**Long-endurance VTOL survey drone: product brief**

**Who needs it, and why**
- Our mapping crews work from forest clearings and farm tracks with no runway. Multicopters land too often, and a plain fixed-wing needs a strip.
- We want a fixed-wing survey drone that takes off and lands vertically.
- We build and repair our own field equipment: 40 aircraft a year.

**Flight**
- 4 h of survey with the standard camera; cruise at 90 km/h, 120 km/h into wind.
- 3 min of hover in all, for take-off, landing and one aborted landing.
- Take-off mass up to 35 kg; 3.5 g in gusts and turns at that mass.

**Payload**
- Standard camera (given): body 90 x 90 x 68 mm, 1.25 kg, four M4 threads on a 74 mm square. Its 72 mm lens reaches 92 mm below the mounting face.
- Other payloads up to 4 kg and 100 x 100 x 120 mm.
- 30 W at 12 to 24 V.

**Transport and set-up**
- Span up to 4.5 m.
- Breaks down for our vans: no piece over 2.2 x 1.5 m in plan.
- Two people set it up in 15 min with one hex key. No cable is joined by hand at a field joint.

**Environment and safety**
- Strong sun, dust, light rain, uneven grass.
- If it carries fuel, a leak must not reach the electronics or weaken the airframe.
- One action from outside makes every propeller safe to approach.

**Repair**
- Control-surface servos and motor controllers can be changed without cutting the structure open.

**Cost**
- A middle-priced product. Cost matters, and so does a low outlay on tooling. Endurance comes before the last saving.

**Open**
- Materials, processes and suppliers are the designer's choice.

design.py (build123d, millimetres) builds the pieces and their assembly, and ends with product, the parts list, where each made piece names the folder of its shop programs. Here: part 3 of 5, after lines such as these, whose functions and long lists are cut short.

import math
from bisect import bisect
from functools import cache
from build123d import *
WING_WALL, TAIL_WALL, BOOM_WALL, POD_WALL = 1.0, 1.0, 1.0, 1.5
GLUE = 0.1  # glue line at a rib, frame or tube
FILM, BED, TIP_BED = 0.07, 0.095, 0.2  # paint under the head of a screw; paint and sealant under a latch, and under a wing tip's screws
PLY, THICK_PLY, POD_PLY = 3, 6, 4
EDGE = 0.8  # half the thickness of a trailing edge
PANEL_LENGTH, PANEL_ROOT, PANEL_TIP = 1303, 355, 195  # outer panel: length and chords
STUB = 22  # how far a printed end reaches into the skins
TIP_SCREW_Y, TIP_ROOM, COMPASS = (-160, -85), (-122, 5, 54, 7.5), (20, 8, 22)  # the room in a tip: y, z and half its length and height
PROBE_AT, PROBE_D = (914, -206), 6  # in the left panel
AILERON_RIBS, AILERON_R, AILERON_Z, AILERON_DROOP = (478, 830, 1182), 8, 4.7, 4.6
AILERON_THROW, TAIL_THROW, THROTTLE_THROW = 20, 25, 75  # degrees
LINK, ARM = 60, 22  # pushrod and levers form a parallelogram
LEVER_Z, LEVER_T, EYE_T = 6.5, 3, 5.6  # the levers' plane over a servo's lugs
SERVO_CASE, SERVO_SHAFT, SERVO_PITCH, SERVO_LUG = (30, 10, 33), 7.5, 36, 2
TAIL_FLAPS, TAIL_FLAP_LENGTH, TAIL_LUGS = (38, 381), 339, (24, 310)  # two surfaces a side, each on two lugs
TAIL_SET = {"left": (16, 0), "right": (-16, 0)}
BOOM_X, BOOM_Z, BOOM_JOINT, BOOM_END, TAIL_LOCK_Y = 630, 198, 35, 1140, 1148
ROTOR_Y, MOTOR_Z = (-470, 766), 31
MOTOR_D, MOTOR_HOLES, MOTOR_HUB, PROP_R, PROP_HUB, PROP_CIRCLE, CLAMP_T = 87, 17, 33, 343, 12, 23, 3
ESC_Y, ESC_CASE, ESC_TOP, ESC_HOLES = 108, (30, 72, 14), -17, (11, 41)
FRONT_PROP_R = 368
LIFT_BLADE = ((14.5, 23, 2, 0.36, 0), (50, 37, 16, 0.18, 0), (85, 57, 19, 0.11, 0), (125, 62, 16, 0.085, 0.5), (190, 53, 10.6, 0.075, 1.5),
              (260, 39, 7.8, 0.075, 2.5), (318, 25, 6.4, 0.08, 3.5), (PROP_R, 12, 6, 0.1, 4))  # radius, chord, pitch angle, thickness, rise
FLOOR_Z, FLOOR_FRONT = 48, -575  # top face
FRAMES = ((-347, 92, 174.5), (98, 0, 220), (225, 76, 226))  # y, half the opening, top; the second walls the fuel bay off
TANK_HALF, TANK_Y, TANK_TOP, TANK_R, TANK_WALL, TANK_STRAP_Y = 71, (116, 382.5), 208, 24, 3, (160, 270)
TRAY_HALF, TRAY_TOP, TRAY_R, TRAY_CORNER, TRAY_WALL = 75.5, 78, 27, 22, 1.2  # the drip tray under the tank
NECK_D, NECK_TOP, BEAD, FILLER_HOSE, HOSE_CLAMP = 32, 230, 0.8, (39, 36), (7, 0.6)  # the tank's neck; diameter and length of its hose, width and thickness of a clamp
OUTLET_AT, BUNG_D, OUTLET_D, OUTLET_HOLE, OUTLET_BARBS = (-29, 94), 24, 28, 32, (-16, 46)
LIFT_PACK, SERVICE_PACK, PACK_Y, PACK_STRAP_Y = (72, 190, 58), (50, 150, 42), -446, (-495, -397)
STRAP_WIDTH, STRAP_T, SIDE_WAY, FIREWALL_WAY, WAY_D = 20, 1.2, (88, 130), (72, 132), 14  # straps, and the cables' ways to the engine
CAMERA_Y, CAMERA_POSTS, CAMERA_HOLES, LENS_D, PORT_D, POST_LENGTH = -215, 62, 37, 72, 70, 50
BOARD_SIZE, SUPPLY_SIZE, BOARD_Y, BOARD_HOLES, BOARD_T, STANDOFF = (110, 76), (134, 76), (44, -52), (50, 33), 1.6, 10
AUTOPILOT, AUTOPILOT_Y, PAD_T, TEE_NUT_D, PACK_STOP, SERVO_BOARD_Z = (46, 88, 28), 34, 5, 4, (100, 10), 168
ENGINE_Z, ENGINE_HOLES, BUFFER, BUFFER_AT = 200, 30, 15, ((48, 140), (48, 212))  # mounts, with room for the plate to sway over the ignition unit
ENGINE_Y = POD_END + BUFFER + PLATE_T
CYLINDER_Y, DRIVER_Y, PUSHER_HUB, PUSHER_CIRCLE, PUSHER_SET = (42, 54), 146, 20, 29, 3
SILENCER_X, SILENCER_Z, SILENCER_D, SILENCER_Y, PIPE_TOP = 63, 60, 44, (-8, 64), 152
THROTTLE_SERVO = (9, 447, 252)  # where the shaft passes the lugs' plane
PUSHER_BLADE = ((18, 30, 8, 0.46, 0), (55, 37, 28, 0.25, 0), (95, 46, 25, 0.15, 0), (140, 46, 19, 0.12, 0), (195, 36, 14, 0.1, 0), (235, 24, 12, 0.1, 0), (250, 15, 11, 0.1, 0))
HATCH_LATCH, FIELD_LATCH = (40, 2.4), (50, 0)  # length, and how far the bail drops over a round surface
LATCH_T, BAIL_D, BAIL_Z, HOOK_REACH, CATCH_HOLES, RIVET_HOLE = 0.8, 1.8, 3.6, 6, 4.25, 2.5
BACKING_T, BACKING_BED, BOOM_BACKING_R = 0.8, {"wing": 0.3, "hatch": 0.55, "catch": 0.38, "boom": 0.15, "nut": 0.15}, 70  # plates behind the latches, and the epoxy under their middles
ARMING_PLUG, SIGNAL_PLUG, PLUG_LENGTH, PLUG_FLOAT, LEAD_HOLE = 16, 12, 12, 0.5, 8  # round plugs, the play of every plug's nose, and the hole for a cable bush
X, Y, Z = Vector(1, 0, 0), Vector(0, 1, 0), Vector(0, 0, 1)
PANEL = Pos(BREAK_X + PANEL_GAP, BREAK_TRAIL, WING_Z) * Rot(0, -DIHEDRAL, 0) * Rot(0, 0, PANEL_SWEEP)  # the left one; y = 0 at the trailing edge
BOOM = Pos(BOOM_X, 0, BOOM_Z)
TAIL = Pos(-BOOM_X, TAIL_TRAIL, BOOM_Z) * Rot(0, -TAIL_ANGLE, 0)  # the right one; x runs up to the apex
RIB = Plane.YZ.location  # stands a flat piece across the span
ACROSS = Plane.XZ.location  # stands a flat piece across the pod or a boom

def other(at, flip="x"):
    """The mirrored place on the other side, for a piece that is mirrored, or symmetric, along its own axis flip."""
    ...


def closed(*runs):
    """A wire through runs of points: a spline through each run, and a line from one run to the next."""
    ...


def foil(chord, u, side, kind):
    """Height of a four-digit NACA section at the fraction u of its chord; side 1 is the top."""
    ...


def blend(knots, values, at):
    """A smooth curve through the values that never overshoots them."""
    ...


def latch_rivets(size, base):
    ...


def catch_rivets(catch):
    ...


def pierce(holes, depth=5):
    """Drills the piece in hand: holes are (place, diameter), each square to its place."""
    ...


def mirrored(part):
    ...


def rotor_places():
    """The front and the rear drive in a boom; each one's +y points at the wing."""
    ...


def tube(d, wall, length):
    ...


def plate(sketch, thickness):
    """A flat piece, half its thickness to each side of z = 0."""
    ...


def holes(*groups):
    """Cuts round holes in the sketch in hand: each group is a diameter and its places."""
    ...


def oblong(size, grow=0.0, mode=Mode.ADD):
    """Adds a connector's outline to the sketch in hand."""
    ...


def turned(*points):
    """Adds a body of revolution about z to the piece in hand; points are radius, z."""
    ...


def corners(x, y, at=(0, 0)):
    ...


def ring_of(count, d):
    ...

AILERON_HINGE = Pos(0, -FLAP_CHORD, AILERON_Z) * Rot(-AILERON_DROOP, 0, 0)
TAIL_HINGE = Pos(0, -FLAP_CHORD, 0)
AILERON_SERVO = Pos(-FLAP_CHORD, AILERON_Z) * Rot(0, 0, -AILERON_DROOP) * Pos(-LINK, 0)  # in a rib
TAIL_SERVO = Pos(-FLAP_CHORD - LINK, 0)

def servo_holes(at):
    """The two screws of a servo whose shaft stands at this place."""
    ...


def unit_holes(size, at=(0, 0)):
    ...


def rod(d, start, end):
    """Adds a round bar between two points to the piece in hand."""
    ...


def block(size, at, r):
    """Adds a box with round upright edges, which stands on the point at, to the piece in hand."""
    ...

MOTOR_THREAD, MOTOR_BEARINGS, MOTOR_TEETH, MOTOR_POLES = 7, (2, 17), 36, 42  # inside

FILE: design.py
def make_motor_stator():
    with BuildPart() as stator:
        turned((13, 14), (26, 14), (26, 10), (29, 10), (29, 20), (26, 20), (26, 17), (13, 17))
        with PolarLocations(33.4, MOTOR_TEETH):
            with Locations((0, 0, 15)):
                Box(9, 4.2, 14)  # a wound tooth
            with Locations((5.4, 0, 15)):
                Box(2, 5.6, 10)
    return stator.part


def make_motor_bearing():
    with BuildPart() as bearing:
        turned((6.03, 0), (7.4, 0), (7.4, 0.4), (9.2, 0.4), (9.2, 0), (10.5, 0), (10.5, 5), (9.2, 5), (9.2, 4.6), (7.4, 4.6), (7.4, 5), (6.03, 5))
    return bearing.part

def make_motor_bell():
    r, top = MOTOR_D / 2, MOTOR_HUB + PROP_HUB + CLAMP_T
    with BuildPart() as bell:
        turned((0, 0.5), (7, 0.5), (7, 1.9), (6, 1.9), (6, 22.1), (7.4, 22.1), (7.4, 24), (42, 24), (42, 8), (r, 8), (r, 25), (r - 3, 27.5), (17, 29), (17, MOTOR_HUB), (5, MOTOR_HUB), (5, top + 2), (4.5, top + 2.5), (0, top + 2.5))
        with BuildSketch(Plane.XY.offset(23)):
            with PolarLocations(29.5, 6):
                Trapezoid(29, 17, 66, rotation=90)
        extrude(amount=7, mode=Mode.SUBTRACT)
        pierce([(Pos(x, y, MOTOR_HUB), 3) for x, y in ring_of(4, PROP_CIRCLE)], MOTOR_THREAD)
    return bell.part


def make_motor_magnets():
    with BuildPart() as magnets:
        turned((40.3, 9.5), (42, 9.5), (42, 20.5), (40.3, 20.5))
        with PolarLocations(40.5, MOTOR_POLES):
            Box(2, 1.2, 50, mode=Mode.SUBTRACT)
    return magnets.part


def propeller(rows, hub_d, hub_t, circle, screw):
    """Two blades along x, which pull along z when they turn anticlockwise about it."""
    wires, us = [], [1 - math.cos(math.pi * k / 16) for k in range(9)]
    for k in range(15):
        r = rows[0][0] + (rows[-1][0] - rows[0][0]) * k / 14
        chord, pitch, thick, rise = (blend([row[0] for row in rows], [row[i] for row in rows], r) for i in range(1, 5))
        lines = [[Vector(0, chord * (0.42 - u), foil(chord, u, side, (thick, 0.02)) - side * (EDGE - 0.3) * u).rotate(Axis.X, pitch) + Vector(r, 0, hub_t / 2 + rise) for u in us] for side in (1, -1)]
        wires.append(closed(lines[0], lines[1][::-1]))
    blade = Solid.make_loft(wires)
    with BuildPart() as prop:
        Cylinder(hub_d / 2, hub_t, rotation=(0, 0, 90), align=(Align.CENTER, Align.CENTER, Align.MIN))
        add(blade)
        add(blade.rotate(Axis.Z, 180))
        pierce([(Pos(), 10.05)] + [(Pos(x, y), screw + 0.2) for x, y in ring_of(4, circle)], 2 * hub_t)
    return prop.part


@cache
def make_right_front_propeller():
    return propeller([(r * FRONT_PROP_R / PROP_R, *rest) for r, *rest in LIFT_BLADE], 42, PROP_HUB, PROP_CIRCLE, 3)


def make_left_front_propeller():
    return mirrored(make_right_front_propeller())


@cache
def make_left_rear_propeller():
    return propeller(LIFT_BLADE, 42, PROP_HUB, PROP_CIRCLE, 3)


def make_right_rear_propeller():
    return mirrored(make_left_rear_propeller())


def make_pusher_propeller():
    """Turns anticlockwise about z too, but pushes the other way, towards the engine."""
    with BuildPart() as prop:
        add(propeller(PUSHER_BLADE, 52, PUSHER_HUB, PUSHER_CIRCLE, 5).mirror(Plane.XY.offset(PUSHER_HUB / 2)))
    return prop.part


def make_motor_controller():
    low = ESC_TOP - ESC_CASE[2]
    with BuildPart() as controller:
        block(ESC_CASE, (0, 0, low), 2)
        for x, y in corners(*ESC_HOLES)[:2]:
            block((8, 12, 2), (x, y - math.copysign(2, y), ESC_TOP - 2), 3)
        with Locations((0, 0, low - 3.5)):
            with GridLocations(4.6, 0, 5, 1):
                Box(1.6, 56, 7)  # fins
        pierce([(Pos(x, y, ESC_TOP), 3.2) for x, y in corners(*ESC_HOLES)[:2]])
    return controller.part


CARB_Y, CARB_Z = THROTTLE_SERVO[1] + LINK - ENGINE_Y, THROTTLE_SERVO[2] - ENGINE_Z
PORT_Y, PORT_Z = (40, 56), 33  # the silencers' screws and flange


def make_engine():
    with BuildPart() as engine:
        with BuildSketch(Plane.XZ):
            RectangleRounded(2 * ENGINE_HOLES + 14, 2 * ENGINE_HOLES + 14, 7)
        extrude(amount=-10)
        revolve(Face(Wire.make_polygon([(0, 5), (31, 5), (31, 96), (20, 114), (20, 118), (0, 118)])), Axis.Y)
        for way, y in zip((1, -1), CYLINDER_Y):
            rod(42, (way * 20, y, 0), (way * 102, y, 0))
            rod(18, (way * 100, y, 0), (way * 110, y, 0))
            with BuildSketch(*[Plane.YZ.offset(way * (50 + 6 * k)) for k in range(10)]):
                with Locations((y, 0)):
                    RectangleRounded(58, 58, 10)
            extrude(amount=0.9, both=True)  # fins
            block((22, 28, PORT_Z - 10), (way * SILENCER_X, sum(PORT_Y) / 2, 10), 4)
            pierce([(Pos(way * SILENCER_X, at, PORT_Z), 4) for at in PORT_Y], 10)
        block((26, 28, 14), (0, CARB_Y, 22), 3)
        pierce([(Pos(0, 118, 0) * ACROSS, 15.1)], 116)
        pierce([(Pos(x, 0, z) * ACROSS, 5) for x, z in corners(ENGINE_HOLES, ENGINE_HOLES)], 11)
    return engine.part


GENERATOR_D, GENERATOR_Y, ENCODER, CHOKE = 87, (111, 133), (24, 7), (16, 22, 58)  # diameter and length; the choke's height


def make_generator():
    (front, back), r = GENERATOR_Y, GENERATOR_D / 2
    with BuildPart() as generator:
        revolve(Face(Wire.make_polygon([(8, 118), (23, 118), (23, front), (r - 2, front), (r, front + 2), (r, back - 2), (r - 2, back), (8, back)])), Axis.Y)
    return generator.part


def make_crank_encoder():
    with BuildPart() as encoder:
        rod(ENCODER[0], (0, -ENCODER[1], 0), (0, 0, 0))
        chamfer(encoder.edges().group_by(Axis.Y)[0], 0.5)
    return encoder.part


def make_choke_solenoid():
    d, long, z = CHOKE
    with BuildPart() as solenoid:
        rod(d, (-13 - long, CARB_Y, z), (-13, CARB_Y, z))
        chamfer(solenoid.edges().group_by(Axis.X)[0], 1)
    return solenoid.part


def make_crankshaft():
    """Drawn about z, with the propeller's face at z = 0."""
    with BuildPart() as crank:
        turned((0, 3 - DRIVER_Y), (7.5, 3 - DRIVER_Y), (7.5, -12), (23, -12), (23, 0), (5, 0), (5, PUSHER_HUB + 6), (0, PUSHER_HUB + 6))
        pierce([(Pos(x, y), 5) for x, y in ring_of(4, PUSHER_CIRCLE)], 13)
    return crank.part


def make_carburettor():
    with BuildPart() as carburettor:
        block((26, 28, 32), (0, CARB_Y, 36), 3)
        rod(4, (-19, CARB_Y, 43), (-12, CARB_Y, 43))  # fuel inlet
        pierce([(Pos(13, CARB_Y, CARB_Z) * RIB, 5.1)], 8)
    return carburettor.part


def make_air_filter():
    with BuildPart() as filter_:
        turned((0, 0), (14, 0), (15, 9), (17, 15), (22, 21), (29, 25), (30, 30), (26, 35), (14, 39), (0, 40))
    return filter_.part


def make_plug_cap():
    with BuildPart() as cap:
        turned((0, 0), (9, 0), (9, 20), (7, 24), (0, 24))
        rod(9, (0, 0, 15), (20, 0, 15))
    return cap.part


def make_silencer():
    r, (front, back), pipe = SILENCER_D / 2, SILENCER_Y, SILENCER_Y[0] + 11.5
    with BuildPart() as silencer:
        rod(SILENCER_D, (0, front, SILENCER_Z), (0, back, SILENCER_Z))
        fillet(silencer.edges().filter_by(GeomType.CIRCLE), 3)
        block((20, 27, 8), (0, sum(PORT_Y) / 2, PORT_Z), 4)
        rod(16, (0, pipe, SILENCER_Z), (0, pipe, PIPE_TOP))
        pierce([(Pos(0, front + 22, SILENCER_Z) * ACROSS, 2 * r - 3)], 19)
        pierce([(Pos(0, pipe, PIPE_TOP), 13.6)], PIPE_TOP - SILENCER_Z)
        pierce([(Pos(0, y, PORT_Z), 4.3) for y in PORT_Y], 12)
        pierce([(Pos(0, y, PORT_Z + 38), 8) for y in PORT_Y], 30)
    return silencer.part


def rubber_buffer(d, screw, stud):
    r, core = d / 2, screw / 2
    with BuildPart() as buffer:
        turned((0, -stud), (core, -stud), (core, 0), (r, 0), (r, 1.5), (r - 0.7, BUFFER / 2), (r, BUFFER - 1.5), (r, BUFFER), (core, BUFFER), (core, BUFFER + stud), (0, BUFFER + stud))
    return buffer.part


def make_servo():
    middle = SERVO_SHAFT - SERVO_CASE[0] / 2
    with BuildPart() as servo:
        block(SERVO_CASE, (middle, 0, 6 - SERVO_CASE[2]), 1)
        block((SERVO_PITCH + 6, SERVO_CASE[1], SERVO_LUG), (middle, 0, 0), 2)
        pierce([(at, 2.3) for at in servo_holes(Pos())])
        pierce([(Pos(0, 0, 6), 5.1)], 8)
    return servo.part


def make_servo_arm():
    with BuildPart() as arm:
        with BuildSketch(Plane.XY.offset(LEVER_Z)):
            Circle(4)
            Polygon((0, -4), (ARM, -2.8), (ARM, 2.8), (0, 4), align=None)
            with Locations((ARM, 0)):
                Circle(2.8)
            holes((2, [(ARM, 0)]))  # M2
        extrude(amount=LEVER_T)
        rod(5, (0, 0, -1.9), (0, 0, LEVER_Z + LEVER_T + 1))
    return arm.part


def make_throttle_lever():
    return make_servo_arm()


def make_ball_link():
    with BuildPart() as link:
        rod(6.6, (0, 0, 0.15), (0, 0, EYE_T - 0.15))
        rod(5.2, (2, 0, EYE_T / 2), (17, 0, EYE_T / 2))
        pierce([(Pos(), 3.03)], 2 * EYE_T)
        pierce([(Pos(17, 0, EYE_T / 2) * RIB, 3)], 10)
    return link.part


def make_ball_stud():
    with BuildPart() as stud:
        turned((0, -5.5), (1, -5.5), (1, 0), (1.5, 0), (1.5, EYE_T), (2.2, EYE_T), (2.2, EYE_T + 1.2), (0, EYE_T + 1.2))
    return stud.part


def make_pushrod():
    with BuildPart() as pushrod:
        rod(3, (0, 0, 0), (0, 0, 20 - LINK))
    return pushrod.part


def toggle_latch(length, droop):
    wide, top, side, bar = 0.26 * length, 0.17 * length, 0.17 * length, (0.66 * length, BAIL_Z - droop)
    with BuildPart() as latch:
        with BuildSketch(Plane.XZ):
            Polygon((-0.3 * length, 0), (0.28 * length, 0), (0.33 * length, top / 2), (0.28 * length, top), (-0.28 * length, top - 1.5), (-0.38 * length, top + 0.5), (-0.38 * length, top - 0.7), (-0.3 * length, top - 3), align=None)
        extrude(amount=wide / 2, both=True)
        with Locations((0, 0, LATCH_T)):
            Box(length, wide - 2 * LATCH_T, top - 3.8, align=(Align.CENTER, Align.CENTER, Align.MIN), mode=Mode.SUBTRACT)
        with BuildLine():
            path = FilletPolyline((0, -side, BAIL_Z), (bar[0], -side, bar[1]), (bar[0], side, bar[1]), (0, side, BAIL_Z), radius=2)
        with BuildSketch(Plane(path @ 0, z_dir=path % 0)):
            Circle(BAIL_D / 2)
        sweep(path=path)
        rod(2.6, (0.5, -side - 1.3, BAIL_Z), (0.5, side + 1.3, BAIL_Z))
        rod(2.4, (0.26 * length, -wide / 2 - 0.6, top - 2.2), (0.26 * length, wide / 2 + 0.6, top - 2.2))
        pierce([(at, RIVET_HOLE) for at in latch_rivets((length,), Pos())], 2)
        pierce([(at * Pos(0, 0, LATCH_T + 6), 5.4) for at in latch_rivets((length,), Pos())], 6)
    return latch.part


def make_hatch_latch():
    return toggle_latch(*HATCH_LATCH)


def make_field_latch():
    return toggle_latch(*FIELD_LATCH)


def make_catch_plate():
    hook = -HOOK_REACH - BAIL_D / 2 - 0.02
    with BuildPart() as catch:
        block((8, 15, LATCH_T), (0, 0, 0), 2)
        with BuildSketch(Plane.XZ):
            Polygon((0, 0), (0, LATCH_T), (hook, LATCH_T), (hook, 6), (hook + 1.6, 6), (hook + 1.6, 6 + LATCH_T), (hook - LATCH_T, 6 + LATCH_T), (hook - LATCH_T, 0), align=None)
        extrude(amount=3.75, both=True)
        pierce([(at, RIVET_HOLE) for at in catch_rivets(Pos())])
    return catch.part


def blind_rivet(wall, bed):
    """Grips the latch, the skin and the plate behind it."""
    back = -LATCH_T - wall - bed - BACKING_T - 0.05
    with BuildPart() as rivet:
        turned((0, 1), (1.6, 0.8), (2.5, 0.35), (2.5, 0), (1.2, 0), (1.2, back), (1.75, back - 0.3), (1.75, back - 0.9), (1.2, back - 1.5), (0, back - 1.5))
    return rivet.part


def make_wing_rivet():
    return blind_rivet(WING_WALL, BACKING_BED["wing"])


def make_boom_rivet():
    return blind_rivet(BOOM_WALL, BACKING_BED["boom"] + BED + 0.15)


def make_hatch_rivet():
    return blind_rivet(POD_WALL, BACKING_BED["hatch"])


SOCKET_WALL, ARMING_FLANGE, ARMING_COLLAR, ARMING_HEAD = 2, 1.2, 8, 6
BAYONET_D, BAYONET_Z, BAYONET_TURN, BAYONET_DETENT, RING_D = 2, 4, 60, 0.8, 21  # its three pins, the ring's turn, and how deep a pin drops in at the end
SIGNAL = (SIGNAL_PLUG, SIGNAL_PLUG, PLUG_LENGTH)


def plug_face(size, grow):
    with BuildSketch() as face:
        oblong(size, grow)
    return face.sketch


def socket(size):
    """size: width, thickness and length. It opens towards +z."""
    nose = round(0.65 * size[1])
    with BuildPart() as half:
        extrude(plug_face(size, -0.1), amount=-size[2])
        extrude(plug_face(size, -2 * SOCKET_WALL), amount=-nose - 0.5, mode=Mode.SUBTRACT)
        with Locations((size[0] / 2 - SOCKET_WALL, 0, 0)):
            Box(2, 1.5 + 2 * PLUG_FLOAT, 2 * nose, mode=Mode.SUBTRACT)  # keyway
    return half.part


def plug(size):
    """Its nose floats in the socket, so that no flight load passes through the contacts."""
    nose = round(0.65 * size[1])
    with BuildPart() as half:
        extrude(plug_face(size, -0.1), amount=size[2])
        extrude(plug_face(size, -2 * (SOCKET_WALL + PLUG_FLOAT)), amount=-nose)
        chamfer(half.edges().group_by(Axis.Z)[0], 0.8)
        with Locations((size[0] / 2 - SOCKET_WALL - PLUG_FLOAT, 0, 1 - nose / 2)):
            Box(2, 1.5, nose - 2)  # key
    return half.part


def make_arming_socket():
    """z = 0 is the face of its flange."""
    r = ARMING_PLUG / 2
    with BuildPart() as half:
        add(Pos(0, 0, ARMING_COLLAR) * socket((ARMING_PLUG, ARMING_PLUG, PLUG_LENGTH + ARMING_COLLAR)))
        turned((r - 1, 0), (r + 3, 0), (r + 3, -ARMING_FLANGE), (r - 1, -ARMING_FLANGE))
        for angle in range(60, 360, 120):
            rod(BAYONET_D, *(tuple(Vector(x, 0, BAYONET_Z).rotate(Axis.Z, angle)) for x in (r - 1, RING_D / 2 - 0.3)))
    return half.part


def make_arming_plug():
    with BuildPart() as half:
        add(Pos(0, 0, ARMING_COLLAR) * plug((ARMING_PLUG, ARMING_PLUG, ARMING_HEAD)))
    return half.part


def make_arming_ring():
    r, top, slot = ARMING_PLUG / 2 + 0.05, ARMING_COLLAR + ARMING_HEAD, BAYONET_D + 0.1
    with BuildPart() as ring:
        turned((r, 0.5), (RING_D / 2, 0.5), (RING_D / 2, top + 1), (RING_D / 2 - 1, top + 2), (r - 3, top + 2), (r - 3, top), (r, top))
        with PolarLocations(RING_D / 2 + 0.6, 12):
            with Locations((0, 0, top)):
                Cylinder(1.2, 12, mode=Mode.SUBTRACT)  # for the fingers
        for angle in range(60, 360, 120):
            turn = Rot(0, 0, angle)
            revolve(turn * Plane.XZ.location * Pos(RING_D / 2, BAYONET_Z + BAYONET_DETENT) * Face.make_rect(7, slot), Axis.Z, BAYONET_TURN, mode=Mode.SUBTRACT)
            pierce([(turn * Pos(RING_D / 2, 0, BAYONET_Z) * RIB, slot)], 3.5)
            with Locations(turn * Rot(0, 0, BAYONET_TURN) * Pos(RING_D / 2, 0, 0)):
                Box(7, slot, 2 * (BAYONET_Z + BAYONET_DETENT) + slot, mode=Mode.SUBTRACT)
    return ring.part


SMA = 6.35  # 1/4-36 thread


def make_antenna_socket():
    under = -WING_WALL - 0.06
    with BuildPart() as jack:
        turned((0, -8), (3, -8), (3, under - 2), (4.5, under - 2), (4.5, under - 1), (8, under - 1), (8, under), (SMA / 2, under), (SMA / 2, 8), (0, 8))
    return jack.part


def make_satellite_antenna():
    with BuildPart() as antenna:
        turned((0, 9), (SMA / 2, 9), (SMA / 2, 0), (13.5, 0), (13.5, 6), (11.5, 60), (9.5, 62), (0, 62))
    return antenna.part


WHIP_BASE = 22


def make_whip_base():
    with BuildPart() as base:
        turned((0, 9), (SMA / 2, 9), (SMA / 2, 0), (5.5, 0), (5.5, 9), (4.6, 10), (4.6, 13), (5.2, 14), (5.2, WHIP_BASE), (0, WHIP_BASE))
        with Locations((0, 0, WHIP_BASE)):
            Sphere(4.3, mode=Mode.SUBTRACT)
    return base.part


def make_whip():
    with BuildPart() as whip:
        Sphere(4.28)
        turned((0, 0), (3.6, 0), (3.9, 8), (2, 165), (1.2, 166), (0, 166))
    return whip.part


def make_airspeed_probe():
    with BuildPart() as probe:
        rod(PROBE_D, (0, 0, -8), (0, 0, 6))
        rod(9, (-72, 0, 7), (8, 0, 7))
        chamfer(probe.edges().group_by(Axis.X)[0], 2)
        pierce([(Pos(-72, 0, 7) * RIB, 2)], 40)
    return probe.part


def make_lamp():
    with BuildPart() as lamp:
        turned((0, -6), (2.5, -6), (2.5, 0), (5, 0), (5, 1), (3.6, 2.4), (0, 3))
    return lamp.part


def make_switch():
    with BuildPart() as switch:
        turned((0, -POD_WALL - 0.1), (3, -POD_WALL - 0.1), (3, 5), (1.35, 5), (1.6, 13.5), (0, 14.7))
        block((13, 8, 11), (0, 0, -POD_WALL - 11.1), 0.5)
        block((10, 0.8, 6), (0, 0, -18), 0.2)
    return switch.part


def cased_unit(size, lens=0, fins=0):
    """A module in a case with a screw flange, and its sockets on top."""
    with BuildPart() as unit:
        block((size[0], size[1], 2), (0, 0, 0), 3)
        block((size[0], size[1] - 16, size[2] - 3), (0, 0, 0), 2)
        for way in (1, -1):
            block((12, 7, 3), (0, way * (size[1] / 2 - 15), size[2] - 3), 1)
        for k in range(fins):
            block((20, 1.5, size[2] - 3), (-size[0] / 2, (size[1] - 24) * (k / (fins - 1) - 0.5), 0), 0.5)
        if lens:
            rod(lens, (0, 0, -12), (0, 0, 0))
        pierce([(Pos(x, y), 3.2) for x, y in unit_holes(size)])
    return unit.part


def make_autopilot():
    with BuildPart() as autopilot:
        block((*AUTOPILOT[:2], 14), (0, 0, 0), 3)
        block((38, 38, AUTOPILOT[2]), (0, 0, 0), 4)  # damped inertial sensors
        for x, y in corners(11, 33):
            block((14, 6, 3), (x, y, 14), 1)
    return autopilot.part


def make_compass():
    with BuildPart() as compass:
        block(COMPASS, (0, 0, -COMPASS[2]), 2)
    return compass.part


def make_camera():
    with BuildPart() as camera:
        block((90, 90, 68), (0, 0, 0), 8)
        r = LENS_D / 2
        turned((0, 0), (r - 4, 0), (r - 4, -22), (r, -26), (r, -92), (r - 5, -92), (r - 11, -84), (0, -82))
        pierce([(Pos(x, y), 4) for x, y in corners(CAMERA_HOLES, CAMERA_HOLES)], 9)
    return camera.part


def pack(size):
    with BuildPart() as cells:
        Box(*size, align=(Align.CENTER, Align.CENTER, Align.MIN))
        fillet(cells.edges().filter_by(Axis.Y), 4)
    return cells.part


def strap(inside):
    with BuildSketch() as loop:
        offset(inside, STRAP_T)
        add(inside, mode=Mode.SUBTRACT)
    return plate(loop.sketch, STRAP_WIDTH)


def make_pack_strap():
    low, high = FLOOR_Z + LIFT_PACK[2] - 4, FLOOR_Z + LIFT_PACK[2] + SERVICE_PACK[2] - 4
    half = [(LIFT_PACK[0] - 3.5, FLOOR_Z), (LIFT_PACK[0] - 3.5, low), (SERVICE_PACK[0] / 2 - 4, high)]
    with BuildSketch() as inside:
        Polygon(*half, *[(-x, z) for x, z in half[::-1]], align=None)
        offset(amount=4)
    return strap(inside.sketch)


def make_tank_strap():
    """Goes round floor, tray and tank."""
    half = [(TANK_HALF - 4, FLOOR_Z - POD_PLY), (TRAY_HALF + 0.2, TRAY_TOP - 7.5), (TRAY_HALF, TRAY_TOP), (TANK_HALF - 0.8, TANK_TOP)]
    with BuildSketch() as inside:
        Polygon(*half, *[(-x, z) for x, z in half[::-1]], align=None)
        fillet(inside.vertices().group_by(Axis.Y)[-1], TANK_R - 1)
    return strap(inside.sketch)


def make_filler_hose():
    return tube(FILLER_HOSE[0], (FILLER_HOSE[0] - NECK_D) / 2, FILLER_HOSE[1])


def make_hose_clamp():
    """Drawn shut, 0.4 into the hose."""
    (wide, thick), r = HOSE_CLAMP, FILLER_HOSE[0] / 2 - 0.4
    with BuildPart() as clamp:
        add(tube(2 * (r + thick), thick, wide))
        block((3.5, 7, wide), (r + thick / 2 + 1.75, 0, 0), 1)  # its ear
    return clamp.part


OUTLET_BARREL = 20


def make_fuel_outlet():
    # Drawn with its cock open; a union nut clamps each hose
    (inner, outer), r, barrel = OUTLET_BARBS, BUNG_D / 2 + 0.04, OUTLET_BARREL / 2
    with BuildPart() as bung:
        turned((1.2, inner), (4.5, inner), (4.5, -9), (r - 1, -9), (r, -8), (r, 0), (OUTLET_D / 2, 0), (OUTLET_D / 2, 3), (barrel, 3), (barrel, 23), (5.5, 24),
               (5.5, outer - 9), (3, outer - 9), (3, outer - 7), (4.5, outer - 7), (4.5, outer), (1.2, outer))  # for 3 mm hose
        block((3, 4.5, 12), (0, 7.2, 25), 1)  # the cock's wing
    return bung.part


PICKUP_HEIGHT = 18


def make_fuel_pickup():
    with BuildPart() as pickup:
        turned((0, 0), (7, 0), (8, 1), (8, 9), (7, 10), (1.8, 10), (1.8, 14), (2.2, 14), (1.7, PICKUP_HEIGHT), (1.2, PICKUP_HEIGHT), (1.2, 3), (0, 3))
    return pickup.part


def make_vent_valve():
    with BuildPart() as valve:
        with BuildSketch():
            RegularPolygon(4.5, 6, major_radius=False)
        extrude(amount=7)
        rod(6, (0, 0, -6), (0, 0, 0))
        Hole(0.75)
    return valve.part


def cable_bush(size, wall):
    """size: the hole's length and width, and the bush's depth."""
    with BuildPart() as bush:
        extrude(plug_face(size, -0.1), amount=-size[2])
        extrude(plug_face(size, 1.2), amount=0.8)
        extrude(plug_face(size, -2 * wall), amount=size[2], both=True, mode=Mode.SUBTRACT)
    return bush.part


def grommet(hole, bore, panel):
    """Flange, groove and barb; z = 0 is the panel's face."""
    r, under = hole / 2, -panel - 0.1
    with BuildPart() as ring:
        turned((bore / 2, 1.2), (r + 1.2, 1.2), (r + 2, 0.1), (r - 0.1, 0.1), (r - 0.1, under), (r + 0.8, under), (r - 0.4, under - 1.5), (bore / 2, under - 1.5))
    return ring.part


def make_tee_nut():
    with BuildPart() as tee:
        turned((1.5, -0.8), (5, -0.8), (5, 0), (TEE_NUT_D / 2, 0), (TEE_NUT_D / 2, 3.5), (1.5, 3.5))
    return tee.part


# ---------------------------------------------------------------- standard parts

def screw(d, length, head, key):
    """head: its outline as radius, z."""
    with BuildPart() as part:
        turned((0, -length), (0.38 * d, -length), (d / 2, 0.12 * d - length), (d / 2, 0), *head, (0, head[-1][1]))
        with BuildSketch(Plane.XY.offset(head[-1][1])):
            RegularPolygon(key / 2, 6, major_radius=False)
        extrude(amount=-0.55 * head[-1][1], mode=Mode.SUBTRACT)
    return part.part


def cap_screw(d, length):
    r, key = {2: (1.9, 1.5), 3: (2.75, 2.5), 4: (3.5, 3), 5: (4.25, 4), 6: (5, 5)}[d]
    return screw(d, length, [(r, 0), (r, 0.9 * d), (0.9 * r, d)], key)


def button_screw(d, length):
    return screw(d, length, [(0.95 * d, 0), (0.95 * d, 0.08 * d), (0.75 * d, 0.33 * d), (0.4 * d, 0.55 * d)], {3: 2, 4: 2.5}[d])


def tapping_screw(d, length):
    with BuildPart() as part:
        turned((0, -length), (0.1 * d, -length), (d / 2, 0.8 * d - length), (d / 2, 0), (0.95 * d, 0), (0.95 * d, 0.48 * d), (0.62 * d, 0.83 * d), (0, 0.83 * d))
        with Locations((0, 0, 0.83 * d)):
            Box(d, 0.25 * d, 0.9 * d, mode=Mode.SUBTRACT)
            Box(0.25 * d, d, 0.9 * d, mode=Mode.SUBTRACT)
    return part.part


def nut(d, flats, height, collar=0):
    with BuildPart() as part:
        with BuildSketch():
            RegularPolygon(flats / 2, 6, major_radius=False)
        extrude(amount=height)
        if collar:
            rod(0.94 * flats, (0, 0, height), (0, 0, height + collar))
        Hole(d / 2)
    return part.part


def dowel(d, length):
    with BuildPart() as part:
        turned((0, 0), (0.4 * d, 0), (d / 2, 0.1 * d), (d / 2, length - 0.1 * d), (0.4 * d, length), (0, length))
    return part.part


def make_insert():
    with BuildPart() as insert:
        turned((2, 0), (2.5, 0), (2.5, -8), (2, -8))
    return insert.part


def make_standoff():
    with BuildPart() as standoff:
        with BuildSketch():
            RegularPolygon(2.75, 6, major_radius=False)
        extrude(amount=STANDOFF)
        rod(3, (0, 0, -8), (0, 0, 0))
        pierce([(Pos(0, 0, STANDOFF), 3)], 6)
    return standoff.part


def washer(bore, d, thickness):
    with BuildPart() as ring:
        turned((bore / 2, 0), (d / 2, 0), (d / 2, thickness), (bore / 2, thickness))
    return ring.part


# ---------------------------------------------------------------- where the pieces stand; the left side comes first

ENGINE = Pos(0, ENGINE_Y, ENGINE_Z)
PUSHER = ENGINE * Pos(0, DRIVER_Y, 0) * Rot(0, PUSHER_SET, 0) * Rot(-90, 0, 0)
BOOMS = [BOOM, Pos(-BOOM_X, 0, BOOM_Z)]
DRIVES = [boom * at for boom in BOOMS for at in rotor_places()]  # left front, left rear, right front, right rear
ROTORS = [Pos(drive.position) * Pos(0, 0, MOTOR_Z) * Rot(0, 0, 90) for drive in DRIVES]  # parked along the booms
PROPELLERS = ["Left front propeller", "Left rear propeller", "Right front propeller", "Right rear propeller"]
CONTROLS = ["left aileron", "right aileron", "left lower ruddervator", "left upper ruddervator", "right lower ruddervator", "right upper ruddervator", "throttle"]
AFT, FORWARD = Rot(-90, 0, 0), Rot(90, 0, 0)  # turn a piece's z along y
BULKHEAD = Pos(0, FRAMES[1][0] - POD_PLY / 2, 0) * ACROSS  # the dry face of the front wing frame
SERVO_BOARD = BULKHEAD * Pos(0, SERVO_BOARD_Z, STANDOFF)
COMPASS_PLACE = PANEL * Pos(PANEL_LENGTH + STUB - GLUE, *TIP_ROOM[:2]) * RIB  # mirrored to the right tip, far from the heavy currents


def along(a, b):
    """Stands a piece's z on the line from a to b."""
    return Plane(Vector(a), z_dir=Vector(b) - Vector(a)).location


def left_right(places, flip="x"):
    """As both(), for places on the right."""
    return [*(other(at, flip) for at in places), *places]


def in_booms(places):
    return [boom * at for boom in BOOMS for at in places]


def linkage(servo, lever, mirror=False):
    """Servo, arm and the two ball studs of a parallelogram. servo: z along its shaft, x to the far pivot; lever: the way both levers point."""
    frame = Plane(servo)
    arm = Plane(frame.origin, lever, frame.z_dir).location
    near = Pos((arm * Pos(ARM, 0, LEVER_Z + LEVER_T)).position) * Pos(-frame.origin) * servo
    found = {"servo": servo, "arm": arm, "near": near, "far": near * Pos(LINK, 0, 0) * Rot(0, 0, 180)}
    return {name: other(at, "y") if mirror else at for name, at in found.items()}


@cache
def controls():
    """For each of CONTROLS its linkage, and the place of what it moves."""
    aileron = PANEL * Pos(AILERON_RIBS[1], 0, 0) * AILERON_HINGE
    servo = PANEL * Pos(AILERON_RIBS[1] + PLY / 2, 0, 0) * RIB * AILERON_SERVO
    found = [linkage(servo, -Plane(aileron).z_dir, mirror) | {"moves": other(aileron) if mirror else aileron, "throw": (-AILERON_THROW, AILERON_THROW)} for mirror in (False, True)]
    for side, angles in TAIL_SET.items():
        for x, angle in zip(TAIL_FLAPS, angles):
            flap = TAIL * Pos(x, 0, 0) * TAIL_HINGE * Rot(angle, 0, 0)
            servo = TAIL * Pos(x + TAIL_LUGS[0] + PLY / 2, 0, 0) * RIB * TAIL_SERVO
            found.append(linkage(servo, -Plane(flap).z_dir, side == "left") | {"moves": other(flap) if side == "left" else flap, "throw": (-TAIL_THROW - angle, TAIL_THROW - angle)})
    throttle = linkage(Pos(THROTTLE_SERVO) * RIB, Z.rotate(Axis.X, THROTTLE_THROW / 2))  # at idle
    return [*found, throttle | {"servo": throttle["servo"] * Rot(0, 0, 180), "moves": Pos(0, LINK, 0) * throttle["arm"], "throw": (-THROTTLE_THROW, 0)}]
